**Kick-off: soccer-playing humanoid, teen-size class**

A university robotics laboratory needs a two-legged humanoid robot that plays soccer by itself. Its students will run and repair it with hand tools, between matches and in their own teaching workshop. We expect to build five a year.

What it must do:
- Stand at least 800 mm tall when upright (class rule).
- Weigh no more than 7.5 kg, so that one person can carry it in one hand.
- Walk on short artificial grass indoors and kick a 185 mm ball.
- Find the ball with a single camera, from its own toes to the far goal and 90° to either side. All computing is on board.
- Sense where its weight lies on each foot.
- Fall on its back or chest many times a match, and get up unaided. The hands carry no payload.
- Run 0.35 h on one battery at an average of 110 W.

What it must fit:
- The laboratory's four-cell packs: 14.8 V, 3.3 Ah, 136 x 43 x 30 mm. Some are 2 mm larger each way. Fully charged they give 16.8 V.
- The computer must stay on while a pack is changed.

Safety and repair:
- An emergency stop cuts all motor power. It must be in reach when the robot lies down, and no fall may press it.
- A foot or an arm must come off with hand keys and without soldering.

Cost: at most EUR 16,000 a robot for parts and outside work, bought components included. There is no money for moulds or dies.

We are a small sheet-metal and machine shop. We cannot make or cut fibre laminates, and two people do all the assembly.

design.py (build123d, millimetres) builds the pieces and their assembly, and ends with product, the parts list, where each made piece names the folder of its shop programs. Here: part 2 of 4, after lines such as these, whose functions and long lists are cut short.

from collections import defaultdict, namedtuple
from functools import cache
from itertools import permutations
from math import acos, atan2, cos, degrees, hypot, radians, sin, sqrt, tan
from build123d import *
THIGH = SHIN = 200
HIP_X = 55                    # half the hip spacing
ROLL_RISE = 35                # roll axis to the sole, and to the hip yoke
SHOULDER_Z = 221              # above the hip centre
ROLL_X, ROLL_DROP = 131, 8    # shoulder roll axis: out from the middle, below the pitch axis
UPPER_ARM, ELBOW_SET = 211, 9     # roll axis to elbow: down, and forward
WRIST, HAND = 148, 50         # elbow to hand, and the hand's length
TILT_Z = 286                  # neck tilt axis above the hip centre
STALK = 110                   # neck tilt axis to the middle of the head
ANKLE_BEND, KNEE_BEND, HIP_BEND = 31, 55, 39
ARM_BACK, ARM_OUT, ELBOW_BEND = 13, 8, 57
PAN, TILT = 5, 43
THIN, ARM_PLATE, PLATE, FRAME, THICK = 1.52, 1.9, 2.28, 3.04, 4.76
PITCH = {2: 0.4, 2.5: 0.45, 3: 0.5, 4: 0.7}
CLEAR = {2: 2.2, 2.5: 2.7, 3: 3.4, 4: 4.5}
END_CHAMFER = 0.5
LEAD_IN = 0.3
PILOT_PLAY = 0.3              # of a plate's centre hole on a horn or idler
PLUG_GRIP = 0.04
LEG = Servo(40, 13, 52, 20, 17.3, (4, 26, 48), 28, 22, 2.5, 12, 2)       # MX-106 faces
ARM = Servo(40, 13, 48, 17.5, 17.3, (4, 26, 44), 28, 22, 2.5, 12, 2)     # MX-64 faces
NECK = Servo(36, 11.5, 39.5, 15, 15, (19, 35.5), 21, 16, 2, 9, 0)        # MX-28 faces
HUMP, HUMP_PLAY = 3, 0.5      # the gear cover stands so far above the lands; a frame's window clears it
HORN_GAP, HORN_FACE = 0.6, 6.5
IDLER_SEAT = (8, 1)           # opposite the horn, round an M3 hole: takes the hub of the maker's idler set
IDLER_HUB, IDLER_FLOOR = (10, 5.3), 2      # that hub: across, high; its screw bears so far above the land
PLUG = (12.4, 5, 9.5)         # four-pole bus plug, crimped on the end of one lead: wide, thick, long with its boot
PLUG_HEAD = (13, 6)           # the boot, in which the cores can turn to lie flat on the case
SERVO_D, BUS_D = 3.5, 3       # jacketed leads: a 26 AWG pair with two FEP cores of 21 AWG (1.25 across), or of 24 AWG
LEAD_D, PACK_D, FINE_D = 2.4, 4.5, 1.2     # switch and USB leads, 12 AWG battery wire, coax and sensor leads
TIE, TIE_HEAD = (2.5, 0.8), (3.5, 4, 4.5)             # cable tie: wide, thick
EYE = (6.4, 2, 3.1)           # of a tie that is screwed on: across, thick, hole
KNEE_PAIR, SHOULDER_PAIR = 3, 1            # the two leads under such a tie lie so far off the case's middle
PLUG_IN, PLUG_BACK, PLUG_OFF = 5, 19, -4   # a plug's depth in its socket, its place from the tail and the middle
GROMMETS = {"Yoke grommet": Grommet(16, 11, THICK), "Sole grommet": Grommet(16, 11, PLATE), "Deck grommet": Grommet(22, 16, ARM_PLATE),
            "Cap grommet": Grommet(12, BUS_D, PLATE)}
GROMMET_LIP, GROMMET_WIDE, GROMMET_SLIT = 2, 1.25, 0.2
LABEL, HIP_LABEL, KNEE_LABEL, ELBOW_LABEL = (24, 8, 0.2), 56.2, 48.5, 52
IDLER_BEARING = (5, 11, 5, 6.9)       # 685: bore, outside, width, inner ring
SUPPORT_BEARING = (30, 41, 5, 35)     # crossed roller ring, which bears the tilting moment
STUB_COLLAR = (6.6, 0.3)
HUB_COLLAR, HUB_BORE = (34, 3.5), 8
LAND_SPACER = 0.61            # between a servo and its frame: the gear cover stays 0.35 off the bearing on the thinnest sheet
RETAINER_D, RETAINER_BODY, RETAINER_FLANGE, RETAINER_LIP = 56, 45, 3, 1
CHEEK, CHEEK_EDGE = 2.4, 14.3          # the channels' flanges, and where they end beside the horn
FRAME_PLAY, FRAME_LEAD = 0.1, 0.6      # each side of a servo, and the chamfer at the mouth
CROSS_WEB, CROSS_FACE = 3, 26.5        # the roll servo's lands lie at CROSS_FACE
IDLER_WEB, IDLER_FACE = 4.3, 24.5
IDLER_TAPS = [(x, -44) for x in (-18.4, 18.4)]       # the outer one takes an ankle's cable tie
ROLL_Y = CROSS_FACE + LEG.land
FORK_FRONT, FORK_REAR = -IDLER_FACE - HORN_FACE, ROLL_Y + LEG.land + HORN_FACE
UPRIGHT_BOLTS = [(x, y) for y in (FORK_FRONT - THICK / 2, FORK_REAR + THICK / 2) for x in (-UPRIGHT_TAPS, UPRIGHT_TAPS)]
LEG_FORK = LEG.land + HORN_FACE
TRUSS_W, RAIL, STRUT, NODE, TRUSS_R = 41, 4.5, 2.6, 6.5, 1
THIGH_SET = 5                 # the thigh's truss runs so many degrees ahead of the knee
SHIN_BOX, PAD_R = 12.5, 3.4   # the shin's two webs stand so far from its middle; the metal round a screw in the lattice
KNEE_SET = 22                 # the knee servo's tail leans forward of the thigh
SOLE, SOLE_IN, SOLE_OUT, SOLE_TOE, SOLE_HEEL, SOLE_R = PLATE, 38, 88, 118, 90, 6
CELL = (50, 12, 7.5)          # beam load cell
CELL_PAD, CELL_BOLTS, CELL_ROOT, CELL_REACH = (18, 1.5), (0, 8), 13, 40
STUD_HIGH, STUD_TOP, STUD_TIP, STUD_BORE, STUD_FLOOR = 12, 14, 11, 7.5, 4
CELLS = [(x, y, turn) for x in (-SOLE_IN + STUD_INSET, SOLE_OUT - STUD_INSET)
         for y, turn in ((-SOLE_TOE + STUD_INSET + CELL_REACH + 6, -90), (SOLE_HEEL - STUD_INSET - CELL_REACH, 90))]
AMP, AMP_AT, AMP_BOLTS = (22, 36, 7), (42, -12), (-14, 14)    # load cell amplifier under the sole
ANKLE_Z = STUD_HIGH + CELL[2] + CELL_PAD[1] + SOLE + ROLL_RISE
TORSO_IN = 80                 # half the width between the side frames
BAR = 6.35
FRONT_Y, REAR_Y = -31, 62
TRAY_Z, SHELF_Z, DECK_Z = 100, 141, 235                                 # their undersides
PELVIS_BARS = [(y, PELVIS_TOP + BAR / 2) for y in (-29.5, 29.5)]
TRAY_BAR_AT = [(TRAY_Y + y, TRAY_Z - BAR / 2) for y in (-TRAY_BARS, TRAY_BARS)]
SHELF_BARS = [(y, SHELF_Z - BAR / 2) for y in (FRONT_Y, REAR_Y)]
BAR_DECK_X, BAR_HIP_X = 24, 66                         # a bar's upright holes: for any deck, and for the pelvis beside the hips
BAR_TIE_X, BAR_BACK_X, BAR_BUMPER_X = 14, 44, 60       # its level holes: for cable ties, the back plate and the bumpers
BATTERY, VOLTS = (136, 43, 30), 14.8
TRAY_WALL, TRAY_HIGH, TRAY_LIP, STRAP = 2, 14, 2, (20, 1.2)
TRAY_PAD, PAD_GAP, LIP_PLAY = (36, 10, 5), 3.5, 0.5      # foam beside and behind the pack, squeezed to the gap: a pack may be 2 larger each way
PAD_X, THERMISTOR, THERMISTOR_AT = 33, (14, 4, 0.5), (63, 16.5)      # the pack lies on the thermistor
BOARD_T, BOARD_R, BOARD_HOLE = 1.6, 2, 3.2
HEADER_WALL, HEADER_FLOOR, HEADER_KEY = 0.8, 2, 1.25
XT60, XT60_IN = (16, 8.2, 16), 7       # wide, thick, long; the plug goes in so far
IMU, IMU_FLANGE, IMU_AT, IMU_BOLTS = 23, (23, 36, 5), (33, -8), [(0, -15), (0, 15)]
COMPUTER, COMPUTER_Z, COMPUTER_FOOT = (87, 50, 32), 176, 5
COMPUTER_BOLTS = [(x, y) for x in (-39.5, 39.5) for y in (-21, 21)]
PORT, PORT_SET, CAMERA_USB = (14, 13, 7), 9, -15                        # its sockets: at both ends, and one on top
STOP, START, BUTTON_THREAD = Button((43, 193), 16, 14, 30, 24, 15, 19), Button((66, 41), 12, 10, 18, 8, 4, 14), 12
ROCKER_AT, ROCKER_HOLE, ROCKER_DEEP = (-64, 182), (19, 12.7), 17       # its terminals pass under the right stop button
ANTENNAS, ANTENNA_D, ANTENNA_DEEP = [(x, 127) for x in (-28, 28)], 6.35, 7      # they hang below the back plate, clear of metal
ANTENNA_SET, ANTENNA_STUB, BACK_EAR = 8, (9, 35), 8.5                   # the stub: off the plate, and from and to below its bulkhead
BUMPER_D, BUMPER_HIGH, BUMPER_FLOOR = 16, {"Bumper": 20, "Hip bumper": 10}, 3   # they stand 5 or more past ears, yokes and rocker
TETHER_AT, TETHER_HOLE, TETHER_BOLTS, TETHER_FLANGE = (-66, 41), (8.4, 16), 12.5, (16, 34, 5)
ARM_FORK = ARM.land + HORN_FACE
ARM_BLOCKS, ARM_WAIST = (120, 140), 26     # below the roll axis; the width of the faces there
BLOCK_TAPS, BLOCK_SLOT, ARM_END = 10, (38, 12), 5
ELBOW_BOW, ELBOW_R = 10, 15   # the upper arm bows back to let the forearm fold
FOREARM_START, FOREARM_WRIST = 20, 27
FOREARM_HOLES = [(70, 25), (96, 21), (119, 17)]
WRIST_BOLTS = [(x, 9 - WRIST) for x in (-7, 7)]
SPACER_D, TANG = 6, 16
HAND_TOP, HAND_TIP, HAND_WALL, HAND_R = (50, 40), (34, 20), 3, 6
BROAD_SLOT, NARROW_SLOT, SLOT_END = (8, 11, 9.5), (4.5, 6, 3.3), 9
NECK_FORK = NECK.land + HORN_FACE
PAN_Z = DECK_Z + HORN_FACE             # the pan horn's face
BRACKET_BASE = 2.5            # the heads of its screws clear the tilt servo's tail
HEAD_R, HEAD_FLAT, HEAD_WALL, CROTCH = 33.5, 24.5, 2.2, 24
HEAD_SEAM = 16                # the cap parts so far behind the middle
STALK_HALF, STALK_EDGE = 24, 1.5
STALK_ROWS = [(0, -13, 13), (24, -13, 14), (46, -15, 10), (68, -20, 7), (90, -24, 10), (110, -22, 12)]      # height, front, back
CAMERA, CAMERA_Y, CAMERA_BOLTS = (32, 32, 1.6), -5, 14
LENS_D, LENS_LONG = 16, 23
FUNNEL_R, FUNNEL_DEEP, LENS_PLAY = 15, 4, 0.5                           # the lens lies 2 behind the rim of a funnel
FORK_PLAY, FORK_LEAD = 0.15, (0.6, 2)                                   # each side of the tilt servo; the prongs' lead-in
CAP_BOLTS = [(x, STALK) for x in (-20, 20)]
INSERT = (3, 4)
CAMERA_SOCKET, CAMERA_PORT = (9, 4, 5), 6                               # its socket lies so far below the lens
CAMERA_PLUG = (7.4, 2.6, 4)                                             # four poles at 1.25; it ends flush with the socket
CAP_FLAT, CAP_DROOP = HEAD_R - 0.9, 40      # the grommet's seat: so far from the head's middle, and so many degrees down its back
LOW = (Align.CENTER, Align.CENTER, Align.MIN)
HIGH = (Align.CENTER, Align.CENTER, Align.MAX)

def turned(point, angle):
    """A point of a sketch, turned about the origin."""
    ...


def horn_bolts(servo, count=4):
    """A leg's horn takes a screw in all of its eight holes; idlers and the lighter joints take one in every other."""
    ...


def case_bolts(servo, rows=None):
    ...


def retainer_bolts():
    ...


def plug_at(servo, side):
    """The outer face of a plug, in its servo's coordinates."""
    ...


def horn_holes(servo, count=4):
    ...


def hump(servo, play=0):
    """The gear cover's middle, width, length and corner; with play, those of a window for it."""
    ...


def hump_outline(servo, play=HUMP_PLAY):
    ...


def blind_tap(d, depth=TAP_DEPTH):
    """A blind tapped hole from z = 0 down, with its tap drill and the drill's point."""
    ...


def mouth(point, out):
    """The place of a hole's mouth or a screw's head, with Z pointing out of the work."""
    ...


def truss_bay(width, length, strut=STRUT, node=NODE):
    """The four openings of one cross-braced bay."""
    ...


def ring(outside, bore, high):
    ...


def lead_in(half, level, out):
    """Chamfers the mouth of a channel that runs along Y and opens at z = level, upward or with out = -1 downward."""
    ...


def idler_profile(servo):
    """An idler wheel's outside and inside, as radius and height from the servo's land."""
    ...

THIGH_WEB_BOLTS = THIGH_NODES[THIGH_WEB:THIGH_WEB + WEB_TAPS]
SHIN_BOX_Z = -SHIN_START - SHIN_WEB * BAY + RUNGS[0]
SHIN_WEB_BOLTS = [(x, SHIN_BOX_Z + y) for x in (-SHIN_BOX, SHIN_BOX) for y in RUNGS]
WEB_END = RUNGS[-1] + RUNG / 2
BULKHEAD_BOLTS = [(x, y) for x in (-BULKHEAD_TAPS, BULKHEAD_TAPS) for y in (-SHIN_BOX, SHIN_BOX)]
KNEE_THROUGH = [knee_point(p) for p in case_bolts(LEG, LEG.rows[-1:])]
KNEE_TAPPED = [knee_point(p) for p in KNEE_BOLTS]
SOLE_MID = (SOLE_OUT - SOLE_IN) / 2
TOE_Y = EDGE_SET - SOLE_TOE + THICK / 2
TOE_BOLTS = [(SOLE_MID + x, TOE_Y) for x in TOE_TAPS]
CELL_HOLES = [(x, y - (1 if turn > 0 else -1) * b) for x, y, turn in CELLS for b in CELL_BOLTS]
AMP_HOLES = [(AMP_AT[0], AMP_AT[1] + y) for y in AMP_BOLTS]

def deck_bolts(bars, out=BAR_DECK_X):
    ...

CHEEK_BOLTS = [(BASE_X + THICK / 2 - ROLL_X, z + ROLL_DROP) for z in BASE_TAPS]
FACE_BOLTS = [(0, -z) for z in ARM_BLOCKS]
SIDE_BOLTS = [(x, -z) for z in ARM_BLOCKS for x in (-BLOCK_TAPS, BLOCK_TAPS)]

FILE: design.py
def make_upper_arm_plate():
    """Front or back of the upper arm; it lies on the roll servo's lands."""
    start, end, half, waist = ARM.rows[1] - 4, ARM_BLOCKS[1] + ARM_END, ARM.width / 2 + 1, ARM_WAIST / 2
    with BuildPart() as part:
        with BuildSketch() as outline:
            flank = [(half, -start), (half, -ARM.tail), (waist, -ARM.tail - 20), (waist, -end)]
            Polygon(*[(-x, y) for x, y in flank], *flank[::-1], align=None)
            fillet(outline.vertices(), 2)
            add(hump_outline(ARM), mode=Mode.SUBTRACT)
            with Locations((0, -(ARM.tail + ARM_BLOCKS[0]) / 2 - 6)):
                add(truss_bay(ARM_WAIST - 10, 36, 5, 0), mode=Mode.SUBTRACT)
            with Locations(*case_bolts(ARM), *FACE_BOLTS):
                Circle(CLEAR[2.5] / 2, mode=Mode.SUBTRACT)
        extrude(amount=ARM_PLATE)
    return part.part


def make_elbow_fork():
    """One prong; X points back and Y up, from the roll axis."""
    half, top, low, bow = BLOCK_TAPS + 4, ARM_END - ARM_BLOCKS[0], -ARM_BLOCKS[1] - ARM_END - 3, 38 - UPPER_ARM
    front, tip = -ELBOW_SET - ELBOW_R, -UPPER_ARM - ELBOW_R
    with BuildPart() as part:
        with BuildSketch() as outline:
            Polygon((-half, top), (-half, low), (ELBOW_BOW - 13, bow - 2), (front - 2, 2 - UPPER_ARM), (front + 5, tip),
                    (ELBOW_R - ELBOW_SET - 4, tip),
                    (ELBOW_BOW + 16, bow - 2), (half, low), (half, top), align=None)
            fillet(outline.vertices().filter_by(lambda v: v.Y < top - 1), 12)
            fillet(outline.vertices().group_by(Axis.Y)[-1], 2)
            with Locations((-ELBOW_SET, -UPPER_ARM)):
                add(horn_holes(ARM), mode=Mode.SUBTRACT)
            with Locations(*SIDE_BOLTS):
                Circle(CLEAR[2.5] / 2, mode=Mode.SUBTRACT)
        extrude(amount=ARM_PLATE)
    return part.part


def make_arm_block():
    """Joins the upper arm's faces to the elbow's fork"""
    with BuildPart() as part:
        with BuildSketch():
            RectangleRounded(2 * ARM_FORK, 2 * BLOCK_TAPS + 7, 1)
            RectangleRounded(ARM_WAIST - 2, 2 * ARM.land, 1)
            SlotOverall(*BLOCK_SLOT, mode=Mode.SUBTRACT)
        extrude(amount=THICK)
        with Locations(*[mouth((s * ARM_FORK, y, THICK / 2), (s, 0, 0)) for s in (-1, 1) for y in (-BLOCK_TAPS, BLOCK_TAPS)],
                       *[mouth((0, s * ARM.land, THICK / 2), (0, s, 0)) for s in (-1, 1)]):
            add(blind_tap(2.5), mode=Mode.SUBTRACT)
    return part.part


def make_forearm_plate():
    """Lies on the elbow servo's lands and tapers to the wrist."""
    half, tip = ARM.width / 2 + 1, FOREARM_WRIST / 2
    with BuildPart() as part:
        with BuildSketch() as outline:
            Polygon((-half, -FOREARM_START), (-half, -ARM.tail), (-tip, -WRIST + 0.5), (tip, -WRIST + 0.5), (half, -ARM.tail),
                    (half, -FOREARM_START), align=None)
            fillet(outline.vertices(), 2)
            add(hump_outline(ARM), mode=Mode.SUBTRACT)
            for y, d in FOREARM_HOLES:
                with Locations((0, -y)):
                    Circle(d / 2, mode=Mode.SUBTRACT)
            with Locations(*case_bolts(ARM), *WRIST_BOLTS):
                Circle(CLEAR[2.5] / 2, mode=Mode.SUBTRACT)
        extrude(amount=ARM_PLATE)
    return part.part


def make_wrist_spacer():
    """Runs through the hand's tang, from plate to plate"""
    with BuildPart() as part:
        Cylinder(SPACER_D / 2, 2 * ARM.land)
        chamfer(part.edges().filter_by(GeomType.CIRCLE), END_CHAMFER)
        with Locations(*[mouth((0, 0, s * ARM.land), (0, 0, s)) for s in (-1, 1)]):
            add(blind_tap(2.5), mode=Mode.SUBTRACT)
    return part.part


def make_hand():
    with BuildPart() as part:
        for inset, mode in ((0, Mode.ADD), (HAND_WALL, Mode.SUBTRACT)):
            for z, (wide, deep) in ((-inset, HAND_TOP), (inset - HAND, HAND_TIP)):
                with BuildSketch(Plane.XY.offset(z)):
                    RectangleRounded(wide - 2 * inset, deep - 2 * inset, HAND_R - inset + 1)
            loft(mode=mode)
            if not inset:
                fillet(part.edges().group_by(Axis.Z)[0] + part.edges().group_by(Axis.Z)[-1], 2.5)
        for plane, (width, top, tip) in ((Plane.XZ, BROAD_SLOT), (Plane.YZ, NARROW_SLOT)):
            with BuildSketch(plane):
                for s in (-1, 1):
                    a, b = Vector(s * top, -SLOT_END), Vector(s * tip, SLOT_END - HAND)
                    SlotCenterPoint((a + b) / 2, a, width)
            extrude(amount=HAND, both=True, mode=Mode.SUBTRACT)
        Box(2 * ARM.land, FOREARM_WRIST, TANG, align=LOW)
        with Locations((0, 0, HAND_WALL)):
            Box(2 * ARM.land - 10, 2 * FOREARM_WRIST, TANG, align=LOW, mode=Mode.SUBTRACT)
        with BuildSketch(Plane.YZ):
            with Locations(*[(x, y + WRIST) for x, y in WRIST_BOLTS]):
                Circle(SPACER_D / 2 + 0.15)
        extrude(amount=ARM.land, both=True, mode=Mode.SUBTRACT)
    return part.part


# ================================================================ neck and head
BRACKET_AXIS = TILT_Z - PAN_Z
BRACKET = (2 * (NECK.land + FRAME_PLAY + CHEEK), NECK.width + 1, BRACKET_AXIS - NECK.rows[0] + 4)
BRACKET_SLOT, BRACKET_SLOT_Z = 22, BRACKET_AXIS - NECK.tail + 6         # room for the gear covers
BRACKET_BOLTS = [(x, BRACKET_AXIS + y) for x, y in case_bolts(NECK)]


def make_neck_bracket():
    """Stands on the pan horn and holds the tilt servo by its lands."""
    with BuildPart() as part:
        Box(*BRACKET, align=LOW)
        with Locations((0, 0, BRACKET_BASE)):
            Box(BRACKET[0] - 2 * CHEEK, 2 * BRACKET[1], BRACKET[2], align=LOW, mode=Mode.SUBTRACT)
        add(lead_in(BRACKET[0] / 2 - CHEEK, BRACKET[2], 1), mode=Mode.SUBTRACT)
        with Locations((0, 0, BRACKET_SLOT_Z)):
            Box(2 * BRACKET[0], BRACKET_SLOT, BRACKET[2], align=LOW, mode=Mode.SUBTRACT)
        extrude(horn_holes(NECK), amount=BRACKET_BASE, mode=Mode.SUBTRACT)
        with BuildSketch(Plane.YZ):
            with Locations(*BRACKET_BOLTS):
                Circle(CLEAR[2.5] / 2)
        extrude(amount=NECK.width, both=True, mode=Mode.SUBTRACT)
    return part.part


@cache
def head_ball(inset=0):
    """The ball with its two flat cheeks; the stalk rises along Z from the tilt axis, and the lens looks along -Y."""
    with BuildPart() as ball:
        with Locations((0, 0, STALK)):
            Sphere(HEAD_R - inset, rotation=(0, 90, 0))
            Box(2 * (HEAD_FLAT - inset), 3 * HEAD_R, 3 * HEAD_R, mode=Mode.INTERSECT)
    return ball.part


def stalk_body(rows, inset=0):
    """The stalk, round about the tilt axis; with an inset, its hollow."""
    front, back = [(y + inset, z) for z, y, _ in rows], [(y - inset, z) for z, _, y in rows]
    with BuildPart() as stalk:
        with BuildSketch(Plane.YZ):
            with BuildLine():
                Spline(*front, tangents=[(0, 1), (0, 1)])
                Spline(*back, tangents=[(0, 1), (0, 1)])
                Line(front[-1], back[-1])
                Line(front[0], back[0]) if inset else ThreePointArc(front[0], (0, front[0][0]), back[0])
            make_face()
        extrude(amount=STALK_HALF - inset, both=True)
        if not inset:
            fillet(stalk.edges().filter_by(GeomType.LINE, reverse=True), STALK_EDGE)
    return stalk.part


HEAD_INSERTS = [mouth((x, CAMERA_Y, STALK + z), (0, 1, 0)) for x in (-CAMERA_BOLTS, CAMERA_BOLTS) for z in (-CAMERA_BOLTS, CAMERA_BOLTS)]
FUNNEL_RIM = sqrt(HEAD_R ** 2 - FUNNEL_R ** 2)
CAP_INSERTS = [mouth((x, HEAD_SEAM, z), (0, 1, 0)) for x, z in CAP_BOLTS]
CAP_SEAT = Pos(0, 0, STALK) * Rot(-90 - CAP_DROOP, 0, 0) * Pos(0, 0, CAP_FLAT - PLATE)      # the inside of that seat


def make_head():
    """Camera housing, hollow stalk and tilt fork in one."""
    with BuildPart() as part:
        add(stalk_body(STALK_ROWS))
        add(head_ball())
        add(stalk_body([(CROTCH + HEAD_WALL + 1, *STALK_ROWS[1][1:]), *STALK_ROWS[2:]], HEAD_WALL), mode=Mode.SUBTRACT)
        add(head_ball(HEAD_WALL), mode=Mode.SUBTRACT)
        with Locations((0, HEAD_SEAM, STALK - HEAD_R - 1)):             # opening for the cap
            Box(3 * HEAD_R, HEAD_R, 3 * HEAD_R, align=(Align.CENTER, Align.MIN, Align.MIN), mode=Mode.SUBTRACT)
        with BuildPart():                                               # bosses
            with Locations(*HEAD_INSERTS):
                Cylinder(3.2, HEAD_R, align=HIGH)
            with Locations(*[at * Pos(0, 0, -4) for at in CAP_INSERTS]):
                Cylinder(3.4, 8)
            with Locations(*[(s * HEAD_FLAT, HEAD_SEAM - 4, STALK) for s in (-1, 1)]):
                Box(9, 8, 5)
            with Locations(mouth((0, FUNNEL_DEEP + HEAD_WALL - FUNNEL_RIM, STALK), (0, -1, 0))):
                Cylinder(FUNNEL_R + 1, HEAD_R, align=LOW)
            add(head_ball(HEAD_WALL / 2), mode=Mode.INTERSECT)
        with Locations(*HEAD_INSERTS, *CAP_INSERTS):
            Cylinder(INSERT[0] / 2, INSERT[1] + 2, align=HIGH, mode=Mode.SUBTRACT)
        with BuildSketch(Plane.XY.offset(STALK)):                       # the funnel
            throat = LENS_D / 2 + LENS_PLAY
            Polygon((0, -2 * HEAD_R), (2 * FUNNEL_R - throat, -FUNNEL_RIM - FUNNEL_DEEP), (throat, FUNNEL_DEEP - FUNNEL_RIM), (throat, CAMERA_Y),
                    (0, CAMERA_Y), align=None)
        revolve(axis=Axis((0, 0, STALK), (0, 1, 0)), mode=Mode.SUBTRACT)
        with BuildSketch(Plane.XZ):                                     # the fork
            gap, tip = NECK_FORK + FORK_PLAY, STALK_ROWS[0][1]
            prong = [(gap + 2 * FORK_LEAD[0], tip - FORK_LEAD[1]), (gap, tip + FORK_LEAD[1]), (gap, CROTCH)]
            Polygon(*prong, *[(-x, z) for x, z in prong[::-1]], align=None)
        extrude(amount=2 * HEAD_R, both=True, mode=Mode.SUBTRACT)
        with BuildSketch(Plane.YZ):
            with Locations(*horn_bolts(NECK)):
                Circle(CLEAR[2] / 2)
            Circle((NECK.pilot + PILOT_PLAY) / 2)
        extrude(amount=HEAD_R, both=True, mode=Mode.SUBTRACT)
    return part.part


def make_head_cap():
    """Closes the head behind the camera; the camera's lead leaves through a grommet on its flat."""
    seat = GROMMETS["Cap grommet"]
    with BuildPart() as part:
        add(head_ball())
        add(head_ball(HEAD_WALL), mode=Mode.SUBTRACT)
        with BuildPart():
            with Locations(*CAP_INSERTS):
                Cylinder(4, HEAD_R, align=LOW)
            with Locations(CAP_SEAT):
                Cylinder(HEAD_R / 2, seat.panel, align=LOW)
            add(head_ball(HEAD_WALL / 2), mode=Mode.INTERSECT)
        split(bisect_by=Plane(origin=(0, HEAD_SEAM, 0), z_dir=(0, 1, 0)))
        with Locations(*CAP_INSERTS):
            Cylinder(CLEAR[2] / 2, 2 * HEAD_R, mode=Mode.SUBTRACT)
            with Locations((0, 0, 2)):
                Cylinder(2.2, HEAD_R, align=LOW, mode=Mode.SUBTRACT)
        with Locations(CAP_SEAT * Pos(0, 0, seat.panel)):
            Cylinder(HEAD_R / 2, HEAD_WALL, align=LOW, mode=Mode.SUBTRACT)
            Cylinder(seat.hole / 2, 4 * seat.panel, mode=Mode.SUBTRACT)
    return part.part


# ================================================================ bought parts
CASE_TAP, SHAFT = 8, (8, 6)
CAP_HEAD = {2: (3.8, 2, 1.5), 2.5: (4.5, 2.5, 2), 3: (5.5, 3, 2.5), 4: (7, 4, 3)}     # ISO 4762: across, high, key
BUTTON_HEAD = {2.5: (4.7, 1.4, 1.5), 3: (5.7, 1.65, 2), 4: (7.6, 2.2, 2.5)}           # ISO 7380
IDLER_SCREW, SCREW_FLANGE = 8, (6.9, 0.7)                                              # ISO 7380-2 M3: covers a 685's inner ring


def female(d, start, end):
    return {"male": False, "d": d, "pitch": PITCH[d], "from": list(start), "to": list(end)}


def screw(d, length, button=False):
    across, high, key = (BUTTON_HEAD if button else CAP_HEAD)[d]
    with BuildPart() as part:
        with BuildSketch(Plane.XZ):
            with BuildLine():
                crown = (0.62 * key, high) if button else (across / 2 - 0.2, high)
                Polyline(crown, (0, high), (0, -length), (0.38 * d, -length), (d / 2, 0.12 * d - length), (d / 2, 0), (across / 2, 0),
                         (across / 2, 0.25 if button else high - 0.2))
                RadiusArc((across / 2, 0.25), crown, -across / 2) if button else Line((across / 2, high - 0.2), crown)
            make_face()
        revolve()
        with BuildSketch(Plane.XY.offset(high)):
            RegularPolygon(key / 2, 6, major_radius=False)
        extrude(amount=-0.55 * high, mode=Mode.SUBTRACT)
    return part.part


def flanged_screw():
    with BuildPart() as part:
        add(screw(3, IDLER_SCREW, True))
        Cylinder(SCREW_FLANGE[0] / 2, SCREW_FLANGE[1], align=LOW)
    return part.part


def servo_case(servo):
    """The shaft is Z with the horn on top, and the tail points to -Y."""
    with BuildPart() as part:
        with BuildSketch() as outline:
            with Locations((0, (servo.nose - servo.tail) / 2)):
                Rectangle(servo.width, servo.nose + servo.tail)
            chamfer(outline.vertices().group_by(Axis.Y)[-1], 6)
            chamfer(outline.vertices().group_by(Axis.Y)[0], 1)
        extrude(amount=servo.land, both=True)
        extrude(hump_outline(servo, 0), amount=servo.land + HUMP, both=True)
        with Locations(mouth((0, 0, -servo.land), (0, 0, -1))):
            Cylinder(IDLER_SEAT[0] / 2 + 0.03, IDLER_SEAT[1], align=HIGH, mode=Mode.SUBTRACT)
            Cylinder(3 / 2, CASE_TAP, align=HIGH, mode=Mode.SUBTRACT)
        with Locations((0, 0, servo.land)):
            Cylinder(SHAFT[0] / 2 + 0.03, SHAFT[1], align=HIGH, mode=Mode.SUBTRACT)
        with Locations(*[mouth((x, y, s * servo.land), (0, 0, s)) for x, y in case_bolts(servo, servo.rows) for s in (-1, 1)]):
            Cylinder(2.5 / 2, CASE_TAP, align=HIGH, mode=Mode.SUBTRACT)
        for s in (-1, 1):
            with Locations((s * servo.width / 2, *plug_at(servo, s)[1:])):          # bus socket, and vents beside it
                Box(2 * PLUG_IN, PLUG[0], PLUG[1], mode=Mode.SUBTRACT)
                with Locations(*[(0, y, 11) for y in (-12, -7, -2)]):
                    Box(1.6, 2, 8, mode=Mode.SUBTRACT)
    return part.part


def servo_horn(servo):
    """The output shaft with its horn."""
    face = servo.land + HORN_FACE
    with BuildPart() as part:
        with Locations((0, 0, face)):
            Cylinder(servo.horn / 2, HORN_FACE - HORN_GAP, align=HIGH)
            Cylinder(SHAFT[0] / 2, HORN_FACE + SHAFT[1], align=HIGH)
            with PolarLocations(servo.circle / 2, 8):
                Hole(servo.thread / 2)
            if servo.proud:
                Cylinder(servo.pilot / 2, servo.proud, align=LOW)
                chamfer(part.edges().group_by(Axis.Z)[-1], LEAD_IN)
        with BuildSketch(Plane.XY.offset(face + servo.proud)):                      # key of the horn's own screw
            RegularPolygon(1.25, 6, major_radius=False)
        extrude(amount=-1.6, mode=Mode.SUBTRACT)
    return part.part


def set_hub():
    """The standing part of the servo maker's idler set; z = 0 lies on the servo's land."""
    r, high = IDLER_HUB[0] / 2, IDLER_HUB[1]
    with BuildPart() as part:
        with BuildSketch(Plane.XZ):
            Polygon((CLEAR[3] / 2, -IDLER_SEAT[1]), (IDLER_SEAT[0] / 2, -IDLER_SEAT[1]), (IDLER_SEAT[0] / 2, 0), (r, 0), (r, high), (r - 1.5, high),
                    (r - 1.5, IDLER_FLOOR), (CLEAR[3] / 2, IDLER_FLOOR), align=None)
        revolve()
    return part.part


def set_wheel(servo):
    """The set's turning part, with its bearing inside and the horn's face."""
    outside, (top, *_) = idler_profile(servo)
    r, high = IDLER_HUB[0] / 2 + 0.03, IDLER_HUB[1] + 0.03
    with BuildPart() as part:
        with BuildSketch(Plane.XZ):
            Polygon(*outside, top, (top[0], high), (r, high), (r, HORN_GAP), align=None)
        revolve()
        with Locations(*horn_bolts(servo)):
            Hole(servo.thread / 2)
    return part.part


def case_threads(servo):
    return [female(3, (0, 0, IDLER_SEAT[1] - servo.land), (0, 0, CASE_TAP - servo.land)),
            *[female(2.5, (x, y, s * servo.land), (x, y, s * (servo.land - CASE_TAP))) for x, y in case_bolts(servo, servo.rows) for s in (-1, 1)]]


def horn_threads(servo, count, land):
    return [female(servo.thread, (x, y, land + HORN_FACE), (x, y, land + HORN_GAP)) for x, y in horn_bolts(servo, count)]


def bearing_ring(bearing, inner):
    bore, outside, wide, between = bearing
    return ring(between, bore, wide) if inner else ring(outside, between + 0.4, wide)


def insert():
    with BuildPart() as part:
        Cylinder(INSERT[0] / 2, INSERT[1], align=HIGH)
        Hole(2 / 2)
    return part.part


def bus_plug():
    """Its outer face is x = 0, and it goes in toward -X."""
    with BuildPart() as part:
        Box(PLUG[2], PLUG[0] + PLUG_GRIP, PLUG[1], align=(Align.MAX, Align.CENTER, Align.CENTER))
        Box(PLUG[2] - PLUG_IN, *PLUG_HEAD, align=(Align.MAX, Align.CENTER, Align.CENTER))
    return part.part


def lay(leads, d):
    """Where the leads of a bundle lie, across and up: two side by side, and a third on them."""
    return [(0, 0)] if leads == 1 else [(-d / 2, 0), (d / 2, 0), (0, d * sin(radians(60)))][:leads]


def strip(wide, thick, x=0, y=0):
    """The corners of a flat section that lies under y."""
    return [(x + k * wide / 2, y - down) for k in (-1, 1) for down in (0, thick)]


def case_section(servo, off):
    """The corners of a case with its gear covers, under leads that lie so far off its middle."""
    cover = hump(servo)[1]
    return strip(2 * servo.land, servo.width, -off) + strip(2 * (servo.land + HUMP), cover, -off, (cover - servo.width) / 2)


Tie = namedtuple("Tie", "leads d grams held", defaults=[()])          # held: the section that it goes round; without one it has a screw eye
TIES = {"Cable tie": Tie(3, SERVO_D, 0.1, strip(RAIL, PLATE)),
        "Shin tie": Tie(2, SERVO_D, 0.1, strip(PLATE, RAIL, SERVO_D + PLATE / 2, (SERVO_D + RAIL) / 2)),
        "Knee tie": Tie(2, SERVO_D, 0.4, case_section(LEG, KNEE_PAIR)), "Sole tie": Tie(1, BUS_D, 0.1, strip(RAIL, SOLE)),
        "Shoulder tie": Tie(2, SERVO_D, 0.4, case_section(ARM, SHOULDER_PAIR)), "Arm tie": Tie(1, SERVO_D, 0.2, strip(ARM_PLATE, ARM_WAIST)),
        "Elbow tie": Tie(1, SERVO_D, 0.4, case_section(ARM, PLUG_OFF)),
        "Neck tie": Tie(1, BUS_D, 0.4, case_section(NECK, PLUG_OFF) + strip(*BRACKET[:2], -PLUG_OFF, (BRACKET[1] - NECK.width) / 2)),
        "Camera tie": Tie(1, BUS_D, 0.1, strip(RAIL, THIN)), "Lead tie": Tie(1, LEAD_D, 0.1, strip(RAIL, THIN)),
        "Single eye tie": Tie(1, BUS_D, 0.2), "Double eye tie": Tie(2, SERVO_D, 0.2), "Triple eye tie": Tie(3, SERVO_D, 0.2)}


def eye_reach(tie):
    """From a tie's screw to the middle of its leads."""
    return EYE[0] / 2 + TIE[1] + min(tie.leads, 2) * tie.d / 2


def band(discs):
    """The section that a band encloses when it is drawn tight round these discs, each a centre and a radius."""
    spans = []
    for (a, ra), (b, rb) in permutations(discs, 2):
        if (b - a).length > abs(ra - rb):
            out = (b - a).normalized().rotate(Axis.Z, -degrees(acos((ra - rb) / (b - a).length)))
            if all((c - a).dot(out) + r - ra < 0.001 for c, r in discs):
                spans.append((atan2(out.Y, out.X), a + out * ra, b + out * rb, rb))
    spans.sort(key=lambda span: span[0])
    with BuildSketch() as section:
        if spans:
            with BuildLine():
                for (_, start, end, r), (_, onward, *_) in zip(spans, spans[1:] + spans[:1]):
                    Line(start, end)
                    if r:
                        TangentArc(end, onward, tangent=end - start)
            make_face()
        else:
            with Locations(discs[0][0]):
                Circle(discs[0][1])
    return section.sketch


def cable_tie(tie):
    """Drawn tight round its leads, which run along Z and lie on y = 0; its head or eye is toward -X."""
    discs = [(Vector(x, y + tie.d / 2), tie.d / 2) for x, y in lay(tie.leads, tie.d)] + [(Vector(corner), 0) for corner in tie.held]
    inside, outside = band(discs), band([(centre, r + TIE[1]) for centre, r in discs])
    with BuildPart() as part:
        extrude(outside, amount=TIE[0] / 2, both=True)
        if tie.held:
            with Locations((-min(tie.leads, 2) * tie.d / 2, tie.d / 2 - 1)):
                Box(*TIE_HEAD, align=(Align.MAX, Align.MIN, Align.CENTER))
        else:
            with Locations(mouth((-eye_reach(tie), -TIE[1], 0), Y)):
                Cylinder(EYE[0] / 2, EYE[1], align=LOW)
            with Locations((-eye_reach(tie), -TIE[1])):
                Box(eye_reach(tie), EYE[1], TIE[0], align=(Align.MIN, Align.MIN, Align.CENTER))
            with Locations(mouth((-eye_reach(tie), 0, 0), Y)):
                Cylinder(EYE[2] / 2, 2 * EYE[1], mode=Mode.SUBTRACT)
        extrude(inside, amount=TIE_HEAD[2], both=True, mode=Mode.SUBTRACT)
    return part.part


def grommet(size):
    """Slit on one side; its panel lies on z = 0."""
    bore, neck, lip, top = size.bore / 2, size.hole / 2, size.hole / 2 + GROMMET_WIDE, size.panel + GROMMET_LIP
    with BuildPart() as part:
        with BuildSketch(Plane.XZ) as section:
            Polygon((bore, -GROMMET_LIP), (lip, -GROMMET_LIP), (lip, 0), (neck, 0), (neck, size.panel), (lip, size.panel), (lip, top), (bore, top),
                    align=None)
            fillet(section.vertices().group_by(Axis.Y)[0] + section.vertices().group_by(Axis.Y)[-1], 1)
        revolve()
        Box(size.hole, GROMMET_SLIT, 2 * top, align=(Align.MIN, Align.CENTER, Align.CENTER), mode=Mode.SUBTRACT)
    return part.part


def load_cell():
    """Hangs under the sole, z = 0, by its pad; its free end reaches along X."""
    with BuildPart() as part:
        with Locations((-CELL_ROOT, 0, -CELL_PAD[1])):
            Box(CELL_ROOT + CELL_REACH + 5, CELL[1], CELL[2], align=(Align.MIN, Align.CENTER, Align.MAX))
            Box(CELL_PAD[0], CELL[1], CELL_PAD[1], align=(Align.MIN, Align.CENTER, Align.MIN))
        with BuildSketch(Plane.XZ):
            with Locations((CELL_REACH / 2, -CELL_PAD[1] - CELL[2] / 2)):
                SlotOverall(18, 4)
        extrude(amount=CELL[1], both=True, mode=Mode.SUBTRACT)
        with Locations(*[(-x, 0) for x in CELL_BOLTS]):
            Hole(3 / 2)
        with Locations((CELL_REACH, 0)):
            Hole(4 / 2)
    return part.part


def cell_amplifier():
    with BuildPart() as part:
        with BuildSketch():
            RectangleRounded(AMP[0], AMP[1], 3)
            with Locations(*[(0, y) for y in AMP_BOLTS]):
                Circle(3 / 2, mode=Mode.SUBTRACT)
        extrude(amount=-AMP[2])
    return part.part


def battery():
    with BuildPart() as part:
        Box(*BATTERY, align=LOW)
        fillet(part.edges().filter_by(Axis.X), 3)
    return part.part


def battery_strap():
    """Round pack and tray floor, whose underside is z = 0."""
    high = BATTERY[2] + TRAY_WALL
    with BuildPart() as part:
        with BuildSketch(Plane.YZ):
            with Locations((0, high / 2)):
                RectangleRounded(BATTERY[1] + 2 * STRAP[1], high + 2 * STRAP[1], 2)
                RectangleRounded(BATTERY[1], high, 0.8, mode=Mode.SUBTRACT)
        extrude(amount=STRAP[0] / 2, both=True)
    return part.part


def tray_pad():
    """Its sticky face is z = 0, and its ends are bevelled."""
    with BuildPart() as part:
        Box(*TRAY_PAD, align=LOW)
        chamfer(part.edges().filter_by(Axis.Y).group_by(Axis.Z)[-1], TRAY_PAD[2] - 1)
    return part.part


def thermistor():
    with BuildPart() as part:
        Box(*THERMISTOR, align=HIGH)
    return part.part


def crush_label():
    """Its sticky face is z = 0."""
    with BuildPart() as part:
        Box(*LABEL, align=LOW)
    return part.part


def battery_socket():
    """Lies on the board with its mouth at x = 0."""
    with BuildPart() as part:
        Box(XT60[2], XT60[0], XT60[1], align=(Align.MIN, Align.CENTER, Align.MIN))
        with Locations((0, 0, XT60[1] / 2)):
            Box(2 * XT60_IN, XT60[0] - 2, XT60[1] - 2, mode=Mode.SUBTRACT)
    return part.part

def battery_plug():
    with BuildPart() as part:
        with Locations((0, 0, XT60[1] / 2)):
            Box(XT60_IN, XT60[0] - 2 + PLUG_GRIP, XT60[1] - 2, align=(Align.MIN, Align.CENTER, Align.CENTER))
            Box(XT60[2] - 2, XT60[0], XT60[1], align=(Align.MAX, Align.CENTER, Align.CENTER))
        chamfer(part.edges().filter_by(Axis.X).group_by(Axis.X)[0], 1.5)
    return part.part


def board_socket(header):
    with BuildPart() as part:
        Box(header.long, header.deep, header.high, align=LOW)
        with Locations((0, 0, HEADER_FLOOR)):
            Box(header.long - 2 * HEADER_WALL, header.deep - 2 * HEADER_WALL, header.high, align=LOW, mode=Mode.SUBTRACT)
            Box(HEADER_KEY, header.deep, header.high, align=(Align.CENTER, Align.MIN, Align.MIN), mode=Mode.SUBTRACT)      # keyway
    return part.part


def board_plug(header):
    """As it sits in its socket."""
    with BuildPart() as part:
        with Locations((0, 0, HEADER_FLOOR)):
            Box(header.long - 2 * HEADER_WALL + PLUG_GRIP, header.deep - 2 * HEADER_WALL, header.mated - HEADER_FLOOR, align=LOW)
            Box(HEADER_KEY, header.deep / 2, header.mated - HEADER_FLOOR, align=(Align.CENTER, Align.MIN, Align.MIN))
    return part.part


def tether_socket():
    """Its flange lies under the deck at z = 0."""
    with BuildPart() as part:
        with BuildSketch():
            RectangleRounded(*TETHER_FLANGE[:2], 3)
            with Locations((0, -TETHER_BOLTS), (0, TETHER_BOLTS)):
                Circle(2.5 / 2, mode=Mode.SUBTRACT)
        extrude(amount=-TETHER_FLANGE[2])
        Box(TETHER_HOLE[0] - 0.3, TETHER_HOLE[1] - 0.3, XT60[2], align=LOW)
        with Locations((0, 0, XT60[2])):
            Box(TETHER_HOLE[0] - 2.3, TETHER_HOLE[1] - 2.3, 2 * XT60_IN, mode=Mode.SUBTRACT)
    return part.part


def inertial_unit():
    with BuildPart() as part:
        with BuildSketch():
            RectangleRounded(*IMU_FLANGE[:2], 2)
            with Locations(*IMU_BOLTS):
                Circle(2.5 / 2, mode=Mode.SUBTRACT)
        extrude(amount=IMU_FLANGE[2])
        Box(IMU, IMU, IMU, align=LOW)
    return part.part


MODULE_HIGH = 15              # carrier and module; the heat sink takes the rest


def computer():
    """Carrier board and processor module on four standoffs, which stand on z = 0."""
    with BuildPart() as part:
        with Locations(*COMPUTER_BOLTS):
            Cylinder(3, COMPUTER_FOOT, align=LOW)
        with Locations((0, 0, COMPUTER_FOOT)):
            Box(*COMPUTER[:2], MODULE_HIGH, align=LOW)
            with Locations((0, 0, BOARD_T)):
                Box(*COMPUTER[:2], PORT[2], align=LOW, mode=Mode.SUBTRACT)
                Box(COMPUTER[0] - 16, COMPUTER[1] - 10, PORT[2], align=LOW)
                with Locations(*[(s * (COMPUTER[0] - PORT[0]) / 2, y) for s in (-1, 1) for y in (-PORT_SET, PORT_SET)],
                               (CAMERA_USB, (COMPUTER[1] - PORT[1]) / 2)):
                    Box(*PORT, align=LOW)
        with Locations(*COMPUTER_BOLTS):
            Cylinder(3 / 2, COMPUTER_FOOT + 1, align=LOW, mode=Mode.SUBTRACT)
    return part.part


def computer_cooler():
    high = COMPUTER[2] - MODULE_HIGH
    with BuildPart() as part:
        Box(*COMPUTER[:2], 3, align=LOW)
        with Locations((-COMPUTER[0] / 2 + 21, 0)):
            with GridLocations(1, 4.8, 1, 11):
                Box(42, 1.6, high, align=LOW)
        with Locations((COMPUTER[0] / 2 - 22, 0)):                      # the fan
            Box(44, 44, high, align=LOW)
            with Locations((0, 0, high)):
                Cylinder(20, 10, align=HIGH, mode=Mode.SUBTRACT)
                Cylinder(8, 10, align=HIGH)
                with Locations((0, 0, -5)):
                    with PolarLocations(13, 7):
                        Box(12, 0.9, 8, rotation=(40, 0, 0))
        with BuildSketch(Plane.XY.offset(high)):                        # its wire guard
            with Locations((COMPUTER[0] / 2 - 22, 0)):
                for r in (19, 16, 13, 10, 7):
                    Circle(r + 0.5)
                    Circle(r - 0.5, mode=Mode.SUBTRACT)
                for angle in (-45, 45):
                    Rectangle(52, 1.2, rotation=angle)
        extrude(amount=1)
    return part.part


def push_button(button):
    """Its bezel bears on the panel at z = 0; the stop's head is a mushroom."""
    r, body, head = button.d / 2, button.body / 2, button.head / 2
    stem, brim = min(head, body) - 0.5, 0.6 * button.high
    with BuildPart() as part:
        with BuildSketch(Plane.XZ):
            with BuildLine():
                Polyline((0, button.high), (0, -button.deep), (body, -button.deep), (body, -BUTTON_THREAD), (r, -BUTTON_THREAD), (r, 0), (r + 1.5, 0),
                         (r + 1.5, 1.5), (stem, 1.5), (stem, brim), (head, brim), (head, 0.8 * button.high))
                TangentArc((0, button.high), (head, 0.8 * button.high), tangent=(1, 0))
            make_face()
        revolve()
    return part.part


def panel_nut(bore, key, high):
    with BuildPart() as part:
        with BuildSketch():
            RegularPolygon(key / 2, 6, major_radius=False)
            Circle(bore / 2, mode=Mode.SUBTRACT)
        extrude(amount=high)
    return part.part


def rocker_switch():
    with BuildPart() as part:
        Box(21, 15, 2, align=LOW)
        Box(*ROCKER_HOLE, 11, align=HIGH)
        Box(7.8, 4.8, ROCKER_DEEP, align=HIGH)
        with BuildSketch(Plane.XZ):
            Polygon((-8.3, 2), (8.3, 2), (8.3, 5), (0, 3), (-8.3, 3), align=None)
        extrude(amount=5, both=True)
    return part.part


def antenna():
    """A right-angle stub on a 1/4-36 bulkhead thread; z = 0 bears on the panel, and the radiator begins beyond the panel's edge."""
    top = ANTENNA_SET + 4
    with BuildPart() as part:
        with BuildSketch(Plane.XZ):
            Polygon((0, -ANTENNA_DEEP), (ANTENNA_D / 2, -ANTENNA_DEEP), (ANTENNA_D / 2, 0), (4.5, 0), (4.5, top), (0, top), align=None)
        revolve()
        with Locations(mouth((0, 0, ANTENNA_SET), (0, -1, 0))):
            Cylinder(3.5, ANTENNA_STUB[0], align=LOW)
            Cone(3.2, 2.6, ANTENNA_STUB[1], align=LOW)
    return part.part


def bumper(high):
    """Stands on z = 0; its screw bears on a moulded-in washer."""
    with BuildPart() as part:
        with BuildSketch(Plane.XZ) as section:
            Polygon((CLEAR[3] / 2, 0), (BUMPER_D / 2, 0), (0.44 * BUMPER_D, high), (3.25, high), (3.25, BUMPER_FLOOR), (CLEAR[3] / 2, BUMPER_FLOOR),
                    align=None)
            fillet(section.vertices().group_by(Axis.Y)[-1], 1)
        revolve()
    return part.part


def camera():
    """Its board bears on z = 0, and the lens looks along -Z."""
    with BuildPart() as part:
        with BuildSketch():
            RectangleRounded(*CAMERA[:2], 2)
            with GridLocations(2 * CAMERA_BOLTS, 2 * CAMERA_BOLTS, 2, 2):
                Circle(CLEAR[2] / 2, mode=Mode.SUBTRACT)
        extrude(amount=CAMERA[2])
        Box(15, 15, 6, align=HIGH)                                      # M12 x 0.5 holder
        with BuildSketch(Plane.XZ):
            Polygon((0, 0), (0, -LENS_LONG), (LENS_D / 2 - 2.5, 1 - LENS_LONG), (LENS_D / 2, 1 - LENS_LONG), (LENS_D / 2, 7 - LENS_LONG),
                    (6.5, 7 - LENS_LONG), (6.5, 0), align=None)
        revolve()
        with Locations((0, CAMERA_PORT, CAMERA[2])):
            Box(*CAMERA_SOCKET, align=LOW)
            with Locations((0, 0, CAMERA_SOCKET[2])):
                Box(*CAMERA_PLUG, align=HIGH, mode=Mode.SUBTRACT)
    return part.part


def camera_plug():
    with BuildPart() as part:
        Box(CAMERA_PLUG[0] + PLUG_GRIP, *CAMERA_PLUG[1:], align=HIGH)
    return part.part


# ================================================================ the pose: a frame for each link
X, Y, Z = Vector(1, 0, 0), Vector(0, 1, 0), Vector(0, 0, 1)
SIDES = {"right": -1, "left": 1}
TORSO = Pos(0, 0, ANKLE_Z) * Rot(ANKLE_BEND, 0, 0) * Pos(0, 0, SHIN) * Rot(-KNEE_BEND, 0, 0) * Pos(0, 0, THIGH) * Rot(HIP_BEND, 0, 0)
NECK_FRAME = TORSO * Pos(0, 0, PAN_Z) * Rot(0, 0, PAN)
HEAD_FRAME = NECK_FRAME * Pos(0, 0, TILT_Z - PAN_Z) * Rot(TILT, 0, 0)
frames = {"torso": TORSO, "neck": NECK_FRAME, "head": HEAD_FRAME}
for side, s in SIDES.items():
    frames[f"{side} hip fork"] = frames[f"{side} hip block"] = TORSO * Pos(s * HIP_X, 0, 0)
    frames[f"{side} thigh"] = frames[f"{side} hip block"] * Rot(-HIP_BEND, 0, 0)
    frames[f"{side} shin"] = frames[f"{side} thigh"] * Pos(0, 0, -THIGH) * Rot(KNEE_BEND, 0, 0)
    frames[f"{side} ankle block"] = frames[f"{side} foot"] = frames[f"{side} shin"] * Pos(0, 0, -SHIN) * Rot(-ANKLE_BEND, 0, 0)
    frames[f"{side} shoulder"] = TORSO * Pos(0, 0, SHOULDER_Z) * Rot(ARM_BACK, 0, 0)
    frames[f"{side} upper arm"] = frames[f"{side} shoulder"] * Pos(s * ROLL_X, 0, -ROLL_DROP) * Rot(0, -s * ARM_OUT, 0)
    frames[f"{side} forearm"] = frames[f"{side} upper arm"] * Pos(0, -ELBOW_SET, -UPPER_ARM) * Rot(-ELBOW_BEND, 0, 0)


def point(at, local=(0, 0, 0)):
    return (at * Pos(local)).position


def way(at, local=Z):
    return point(at, local) - at.position


def facing(origin, z, y):
    """A place whose Z and Y axes point these ways."""
    return Plane(origin=origin, x_dir=Vector(y).cross(Vector(z)), z_dir=z).location


def clocked(at, body):
    """The same place, turned about its Z with that body."""
    across = min((way(frames[body], axis) for axis in (Z, Y)), key=lambda v: round(abs(v.dot(way(at)))))
    return facing(at.position, way(at), across)


def heads(at, points, z, out=1):
    """Places for screws whose heads bear at height z of a flat piece: on top, or with out = -1 from below."""
    return [at * mouth((x, y, z), (0, 0, out)) for x, y in points]


def side_plate(frame, s, inner, thick):
    """The place of a flat piece that stands at one side of a link, with X to the back and Y up."""
    return frame * facing((inner if s > 0 else -inner - thick, 0, 0), X, Z)


def side_heads(frame, s, outer, points):
    return [frame * mouth((s * outer, y, z), s * X) for y, z in points]


Spot = namedtuple("Spot", "body at out up leads", defaults=[None, None, 1])       # of a lead's way; plugs and ties also say how it runs there


def tie_place(piece, body, s, seat, up, across, along):
    """A tie's place and its leads' spot, from where they lie in the body's frame on the left side; s = -1 mirrors them to the right."""
    seat, up, across, along = (Vector(s * v.X, v.Y, v.Z) for v in map(Vector, (seat, up, across, along)))
    at = frames[body] * facing(seat, across.cross(up), up)
    return at, Spot(body, point(at, (0, TIES[piece].d / 2, 0)), way(frames[body], along), way(at, Y), TIES[piece].leads)


# Ties with an eye, on the left side: the screw's hole, the way out of it, the way from eye to loop, and the way that the leads run
SHOULDER_EYE, NECK_EYE = Vector(0, *turned((1, 0), -35)), Vector(turned((1, 0), -45))
EYES = {"shelf": ("torso", "Triple eye tie", "M3x8 button", (BAR_BACK_X, FRONT_Y - BAR / 2, SHELF_BARS[0][1]), -Y, X, -Z),
        "pelvis": ("torso", "Triple eye tie", "M3x8 button", (BAR_TIE_X, PELVIS_BARS[0][0] - BAR / 2, PELVIS_BARS[0][1]), -Y, -X, -Z),
        "tray": ("torso", "Double eye tie", "M3x8 button", (BAR_HIP_X, TRAY_BAR_AT[1][0], TRAY_Z - BAR), -Z, X, Y),
        "hip": ("hip block", "Double eye tie", "M2.5x6", (LEG.lug, ROLL_Y + LEG.land, -LEG.rows[1]), Y, X, -Z),
        "ankle": ("ankle block", "Double eye tie", "M2.5x6", (IDLER_TAPS[1][0], -IDLER_FACE, -IDLER_TAPS[1][1]), -Y, -X, Z),
        "heel": ("ankle block", "Single eye tie", "M2.5x6", (LEG.lug, ROLL_Y + LEG.land, LEG.rows[1]), Y, X, -Z),
        "shoulder": ("torso", "Double eye tie", "M2.5x6", (TORSO_IN - LAND_SPACER - 2 * ARM.land, ARM.lug, SHOULDER_Z - ARM.rows[0]),
                     -X, SHOULDER_EYE, X.cross(SHOULDER_EYE)),
        "neck": ("torso", "Single eye tie", "M2.5x6", (NECK.lug, NECK.rows[0], DECK_Z - 2 * NECK.land), -Z, NECK_EYE, Z.cross(NECK_EYE))}


# ================================================================ assembly: each copy, its body and its step
places, bodies, joins, order = defaultdict(list), {body: [] for body in frames}, [], []
Drive = namedtuple("Drive", "servo at body case horn stage")
drives, plugs, shells, eyes, ties = {}, {}, {}, {}, []


def copy(piece, body, at):
    places[piece].append(at)
    bodies[body].append(f"{piece}-{len(places[piece])}")
    return bodies[body][-1]


class Stage:
    """A sub-assembly on the bench, step by step."""

    def __init__(self, name):
        self.name, self.steps = name, []

    def put(self, copies, source=None, travel=0):
        self.steps.append({"put": copies, **({"from": list(source), "travel": travel} if source else {})})

    def add(self, piece, body, at, source=None, travel=40):
        self.put([name := copy(piece, body, at)], source, travel)
        return name

    def several(self, piece, body, spots, travel=20, out=Z):
        self.put(names := [copy(piece, body, at) for at in spots], way(spots[0], out), travel)
        return names

    def screws(self, size, body, spots):
        return self.several(f"Screw {size}", body, spots, int(size.split("x")[1].split()[0]) + 2)

    def grommet(self, piece, body, at, plate):
        joins.append([self.add(piece, body, at, way(at), 10), plate, "snap"])

    def label(self, body, at, plate):
        joins.append([self.add("Crush label", body, at, way(at), 10), plate, "glue"])

    def eye_tie(self, name, *sides):
        """Screwed on at the bench, and drawn shut once its leads are laid."""
        link, piece, size, hole, up, reach, along = EYES[name]
        for side in sides:
            body = link if link == "torso" else f"{side} {link}"
            at, eyes[side, name] = tie_place(piece, body, SIDES[side], Vector(hole) + reach * eye_reach(TIES[piece]) + up * TIE[1], up, reach, along)
            self.add(piece, body, at, way(at, Y), 8)
            self.screws(size, body, [at * mouth((-eye_reach(TIES[piece]), EYE[1] - TIE[1], 0), Y)])

    def button(self, piece, at, panel):
        """Goes in from outside; its nut bears on the panel's inside."""
        self.add(piece, "torso", at, way(at), 35)
        self.add(f"{piece} nut", "torso", at * mouth((0, 0, -panel), -Z), way(at, -Z), 35)

    def take(self, other, source=None, travel=40):
        order.append({"group": other.name, "steps": other.steps})
        self.put([f"@{other.name}"], source, travel)

    def servo(self, joint, servo, at, body, horn_body, source=None, travel=60):
        kind = {LEG: "Leg", ARM: "Arm", NECK: "Neck"}[servo]
        drives[joint] = Drive(servo, at, body, copy(f"{kind} servo", body, at), copy(f"{kind} servo horn", horn_body, clocked(at, horn_body)), self)
        self.put([drives[joint].case, drives[joint].horn], source, travel)

    def idler(self, joint, at, body, wheel_body):
        """A wheel with its bearing, screwed onto an idler pin; at is the pin's collar."""
        unit, seat = Stage(f"{joint} idler"), at * Pos(0, 0, STUB_COLLAR[1])
        wheel = unit.add("Idler wheel", wheel_body, clocked(at, wheel_body))
        unit.put(rings := [copy("Idler bearing inner", body, seat), copy("Idler bearing outer", wheel_body, seat)], way(at, -Z), 10)
        joins.append([rings[1], wheel, "press"])
        self.take(unit, way(at), 10)
        self.add("Idler screw", body, seat * Pos(0, 0, IDLER_BEARING[2]), way(at), IDLER_SCREW + 2)

    def servo_idler(self, joint, wheel_body):
        """The maker's idler set, in its seat opposite the horn."""
        drive = drives[joint]
        at, kind = drive.at * Pos(0, 0, -drive.servo.land) * Rot(0, 180, 0), "Neck" if drive.servo == NECK else "Servo"
        self.put([copy(f"{kind} idler hub", drive.body, at), copy(f"{kind} idler wheel", wheel_body, clocked(at, wheel_body))], way(at), 10)
        self.screws("M3x8 button", drive.body, [at * Pos(0, 0, IDLER_FLOOR)])

    def supported_servo(self, joint, servo, at, horn_body):
        """A servo on the inside of a torso plate, with hub, bearing and retainer on the outside; at is on the outer face."""
        self.add("Servo spacer", "torso", land := at * Pos(0, 0, -FRAME - LAND_SPACER), way(at, -Z), 10)
        self.servo(joint, servo, land * Pos(0, 0, -servo.land), "torso", horn_body, way(at, -Z), 30)
        self.screws("M2.5x10", "torso", heads(at, case_bolts(servo), 0))
        self.add("Hub shim", horn_body, clocked(land * Pos(0, 0, HORN_FACE), horn_body), way(at), 10)
        unit, face = Stage(f"{joint} support"), at * Pos(0, 0, SUPPORT_BEARING[2] + HUB_COLLAR[1])
        retainer = unit.add("Bearing retainer", "torso", at)
        unit.put(rings := [copy("Support bearing inner", horn_body, at), copy("Support bearing outer", "torso", at)], way(at, -Z), 12)
        hub = unit.add("Support hub", horn_body, clocked(face * Rot(0, 180, 0), horn_body), way(at), 12)
        joins.extend([[rings[1], retainer, "press"], [rings[0], hub, "glue"]])
        self.take(unit, way(at), 15)
        self.screws("M2.5x6", "torso", heads(at, retainer_bolts(), RETAINER_FLANGE))


def crossed_block(name, frame, s, body, link, fork, rear_upright):
    """Pitch and roll servo with their shafts crossed, tails toward -Z of the frame; the pitch horn is on side s."""
    block, front, rear = Stage(f"{name} block"), frame * facing((0, 0, 0), -Y, Z), frame * facing((0, 0, 0), Y, Z)
    block.servo(f"{name} roll", LEG, rear * Pos(0, 0, ROLL_Y), body, fork)
    block.add("Cross frame", body, rear, way(front), 20)
    block.screws("M2.5x8", body, heads(rear, case_bolts(LEG, LEG.rows[::2]), CROSS_FACE - CROSS_WEB, -1))
    block.servo(f"{name} pitch", LEG, frame * facing((0, 0, 0), s * X, Z), body, link, way(front), 20)
    carrier = Stage(f"{name} idler frame")
    seat = carrier.add("Idler frame", body, front)
    joins.append([carrier.add("Idler pin", body, front * Pos(0, 0, IDLER_FACE), way(front), 10), seat, "press"])
    block.take(carrier, way(front), 20)
    for k in (-1, 1):
        block.screws("M2.5x8", body, side_heads(frame, k, LEG.land + FRAME_PLAY + CHEEK, case_bolts(LEG, LEG.rows[::2])))
    block.servo_idler(f"{name} pitch", link)
    block.idler(f"{name} roll", front * Pos(0, 0, IDLER_FACE), body, fork)
    block.add(rear_upright, fork, at := upright(frame, 1), way(rear), 10)
    block.screws("M2.5x10", fork, heads(at, horn_bolts(LEG, 8), THICK))
    return block


def upright(frame, k):
    """The place of a block's rear upright, or with k = -1 of its front one."""
    return frame * facing((0, FORK_REAR if k > 0 else FORK_FRONT, 0), k * Y, -Z)


def foot_stage(side, s):
    body, foot = f"{side} foot", Stage(f"{side} foot")
    top = frames[body] * Pos(0, 0, -ROLL_RISE)
    under, outward = top * Pos(0, 0, -SOLE), lambda points: [(s * x, y) for x, y in points]
    foot.add("Sole", body, under if s > 0 else top * Rot(0, 180, 0))
    foot.add("Toe bar", body, top * facing((s * SOLE_MID, TOE_Y + THICK / 2, 0), -Y, Z), Z)
    foot.screws("M2.5x8", body, heads(under, outward(TOE_BOLTS), 0, -1))
    cells = [under * Pos(s * x, y) * Rot(0, 0, turn) for x, y, turn in CELLS]
    foot.several("Load cell", body, cells, out=-Z)
    foot.add("Cell amplifier", body, under * Pos(s * AMP_AT[0], AMP_AT[1]), -Z)
    foot.screws("M3x8 button", body, heads(top, outward(CELL_HOLES + AMP_HOLES), 0))
    studs = [at * mouth((CELL_REACH, 0, -CELL[2] - CELL_PAD[1]), -Z) for at in cells]
    foot.several("Stud", body, studs)
    foot.screws("M4x10", body, [at * Pos(0, 0, STUD_FLOOR) for at in studs])
    return foot


def leg_stage(side, s):
    """Laid up on the outer trusses, and closed with the inner ones."""
    thigh, shin, hip_block, ankle_block, foot = (f"{side} {link}" for link in ("thigh", "shin", "hip block", "ankle block", "foot"))
    leg, outer, inward = Stage(f"{side} leg"), LEG_FORK + PLATE, -s * X
    knee, at = Stage(f"{side} knee"), frames[thigh] * Pos(0, 0, -THIGH) * Rot(180 + KNEE_SET, 0, 0)
    knee.servo(f"{side} knee", LEG, at * facing((0, 0, 0), s * X, Z), thigh, shin)
    for k in (-1, 1):
        knee.add("Knee cheek", thigh, cheek := at * facing((k * LEG.land, 0, 0), k * X, Z), k * X, 15)
        knee.screws("M2.5x8", thigh, heads(cheek, case_bolts(LEG, LEG.rows[1:2]), CHEEK))
    knee.servo_idler(f"{side} knee", shin)
    upside_down = frames[ankle_block] * Rot(0, 180, 0)
    ankle = crossed_block(f"{side} ankle", upside_down, -s, ankle_block, shin, foot, "Roll upright")
    ankle.add("Roll upright", foot, front := upright(upside_down, -1), -Y, 10)
    ankle.screws("M2.5x10", foot, heads(front, horn_bolts(LEG), THICK))
    ankle.eye_tie("ankle", side)
    ankle.eye_tie("heel", side)
    hip = crossed_block(f"{side} hip", frames[hip_block], s, hip_block, thigh, f"{side} hip fork", "Hip upright")
    hip.eye_tie("hip", side)

    def fasten(body, k, points, size="M2.5x8"):
        leg.screws(size, body, side_heads(frames[body], k, outer, points))

    def at_ankle(points):
        return [(y, z - SHIN) for y, z in points]

    box, middle = Stage(f"{side} shin box"), frames[shin] * Pos(0, 0, SHIN_BOX_Z)
    for k in (1, -1):
        end = middle * Rot(90 - 90 * k, 0, 0) * Pos(0, 0, WEB_END)
        box.add("Shin bulkhead", shin, end, *([way(end), 15] if k < 0 else []))
        if k > 0:
            box.several("Leg web", shin, [middle * Pos(0, y + THICK / 2) * Rot(90, 0, 0) for y in (-SHIN_BOX, SHIN_BOX)], out=-Y)
        box.screws("M2.5x6", shin, heads(end, BULKHEAD_BOLTS, THIN))
    horn, idler = horn_bolts(LEG, 8), horn_bolts(LEG)
    leg.take(hip)
    leg.add("Thigh truss", thigh, side_plate(frames[thigh], s, LEG_FORK, PLATE), -inward, 15)
    fasten(thigh, s, horn)
    leg.add("Leg web", thigh, frames[thigh] * Pos(0, *THIGH_WEB_BOLTS[1]) * Rot(90 - THIGH_SET, 0, 0) * Pos(0, 0, -THICK / 2), inward, 60)
    fasten(thigh, s, THIGH_WEB_BOLTS)
    leg.take(knee, inward, 60)
    fasten(thigh, s, KNEE_THROUGH, "M2.5x16")
    fasten(thigh, s, KNEE_TAPPED)
    leg.label(thigh, at * facing((s * outer, 0, -KNEE_LABEL), s * X, -Z), named(thigh, "Thigh truss")[0])
    leg.add("Thigh truss", thigh, side_plate(frames[thigh], -s, LEG_FORK, PLATE), inward, 15)
    fasten(thigh, -s, KNEE_THROUGH, "M2.5x16")
    fasten(thigh, -s, idler + THIGH_WEB_BOLTS + KNEE_TAPPED)
    leg.add("Shin truss", shin, side_plate(frames[shin], s, LEG_FORK, PLATE), -inward, 15)
    fasten(shin, s, horn)
    leg.take(box, inward, 60)
    leg.take(ankle, inward, 60)
    fasten(shin, s, SHIN_WEB_BOLTS + at_ankle(horn))
    leg.add("Shin truss", shin, side_plate(frames[shin], -s, LEG_FORK, PLATE), inward, 15)
    fasten(shin, -s, idler + SHIN_WEB_BOLTS + at_ankle(idler))
    leg.take(foot_stage(side, s), -Z, 30)
    leg.screws("M2.5x8", foot, heads(frames[foot], UPRIGHT_BOLTS, -ROLL_RISE - SOLE, -1))
    return leg


def arm_stage(side, s):
    upper, fore = f"{side} upper arm", f"{side} forearm"
    at, forearm = frames[fore], Stage(fore)
    forearm.servo(f"{side} elbow", ARM, at * facing((0, 0, 0), s * X, Z), fore, upper)
    forearm.servo_idler(f"{side} elbow", upper)
    hand = Stage(f"{side} hand")
    hand.add("Hand", fore, at * Pos(0, 0, -WRIST))
    hand.several("Wrist spacer", fore, [at * mouth((0, y, z), X) for y, z in WRIST_BOLTS], 40)
    for k in (s, -s):
        forearm.add("Forearm plate", fore, side_plate(at, k, ARM.land, ARM_PLATE), way(at, k * X), 20)
        if k == s:
            forearm.take(hand, way(at, -k * X), 50)
        forearm.screws("M2.5x6", fore, side_heads(at, k, ARM.land + ARM_PLATE, case_bolts(ARM) + WRIST_BOLTS))
    forearm.label(fore, at * facing((s * (ARM.land + ARM_PLATE), 0, -ELBOW_LABEL), s * X, Z), named(fore, "Forearm plate")[0])
    at, arm = frames[upper], Stage(f"{side} arm")
    arm.servo(f"{side} shoulder roll", ARM, at * facing((0, 0, 0), -Y, Z), upper, f"{side} shoulder")
    arm.servo_idler(f"{side} shoulder roll", f"{side} shoulder")
    for k in (-1, 1):
        arm.add("Upper arm plate", upper, face := at * facing((0, k * ARM.land, 0), k * Y, Z), way(face), 15)
        if k < 0:
            arm.several("Arm block", upper, [at * Pos(0, 0, -z - THICK / 2) for z in ARM_BLOCKS], 40, Y)
        arm.screws("M2.5x6", upper, heads(face, case_bolts(ARM) + FACE_BOLTS, ARM_PLATE))
    for k in (s, -s):
        arm.add("Elbow fork", upper, side_plate(at, k, ARM_FORK, ARM_PLATE), way(at, k * X), 15)
        if k == s:
            arm.take(forearm, way(at, -k * X), 60)
        arm.screws("M2.5x6", upper, side_heads(at, k, ARM_FORK + ARM_PLATE,
                                               SIDE_BOLTS + [(y - ELBOW_SET, z - UPPER_ARM) for y, z in horn_bolts(ARM)]))
    return arm


def bars_under(stage, bars, top, size="M3x8 button"):
    """Two cross bars, screwed to the underside of the deck that the stage holds."""
    stage.several("Cross bar", "torso", [TORSO * Pos(0, y, z) for y, z in bars], 20, -Z)
    stage.screws(size, "torso", heads(TORSO, deck_bolts(bars), top))


def roll_axis(side):
    return frames[f"{side} shoulder"] * Pos(SIDES[side] * ROLL_X, 0, -ROLL_DROP)


def cheek_screws(stage, side, k, points):
    """Through a shoulder's rear cheek, or with k = -1 its front one."""
    stage.screws("M2.5x8", f"{side} shoulder", [roll_axis(side) * mouth((SIDES[side] * x, k * (ARM_FORK + PLATE), z), k * Y) for x, z in points])


def add_cheek(stage, side, k):
    at = roll_axis(side) * facing((0, k * (ARM_FORK + PLATE / 2), 0), -SIDES[side] * Y, Z) * Pos(0, 0, -PLATE / 2)
    stage.add("Shoulder cheek", f"{side} shoulder", at, way(roll_axis(side), k * Y), 15)
    cheek_screws(stage, side, k, CHEEK_BOLTS)
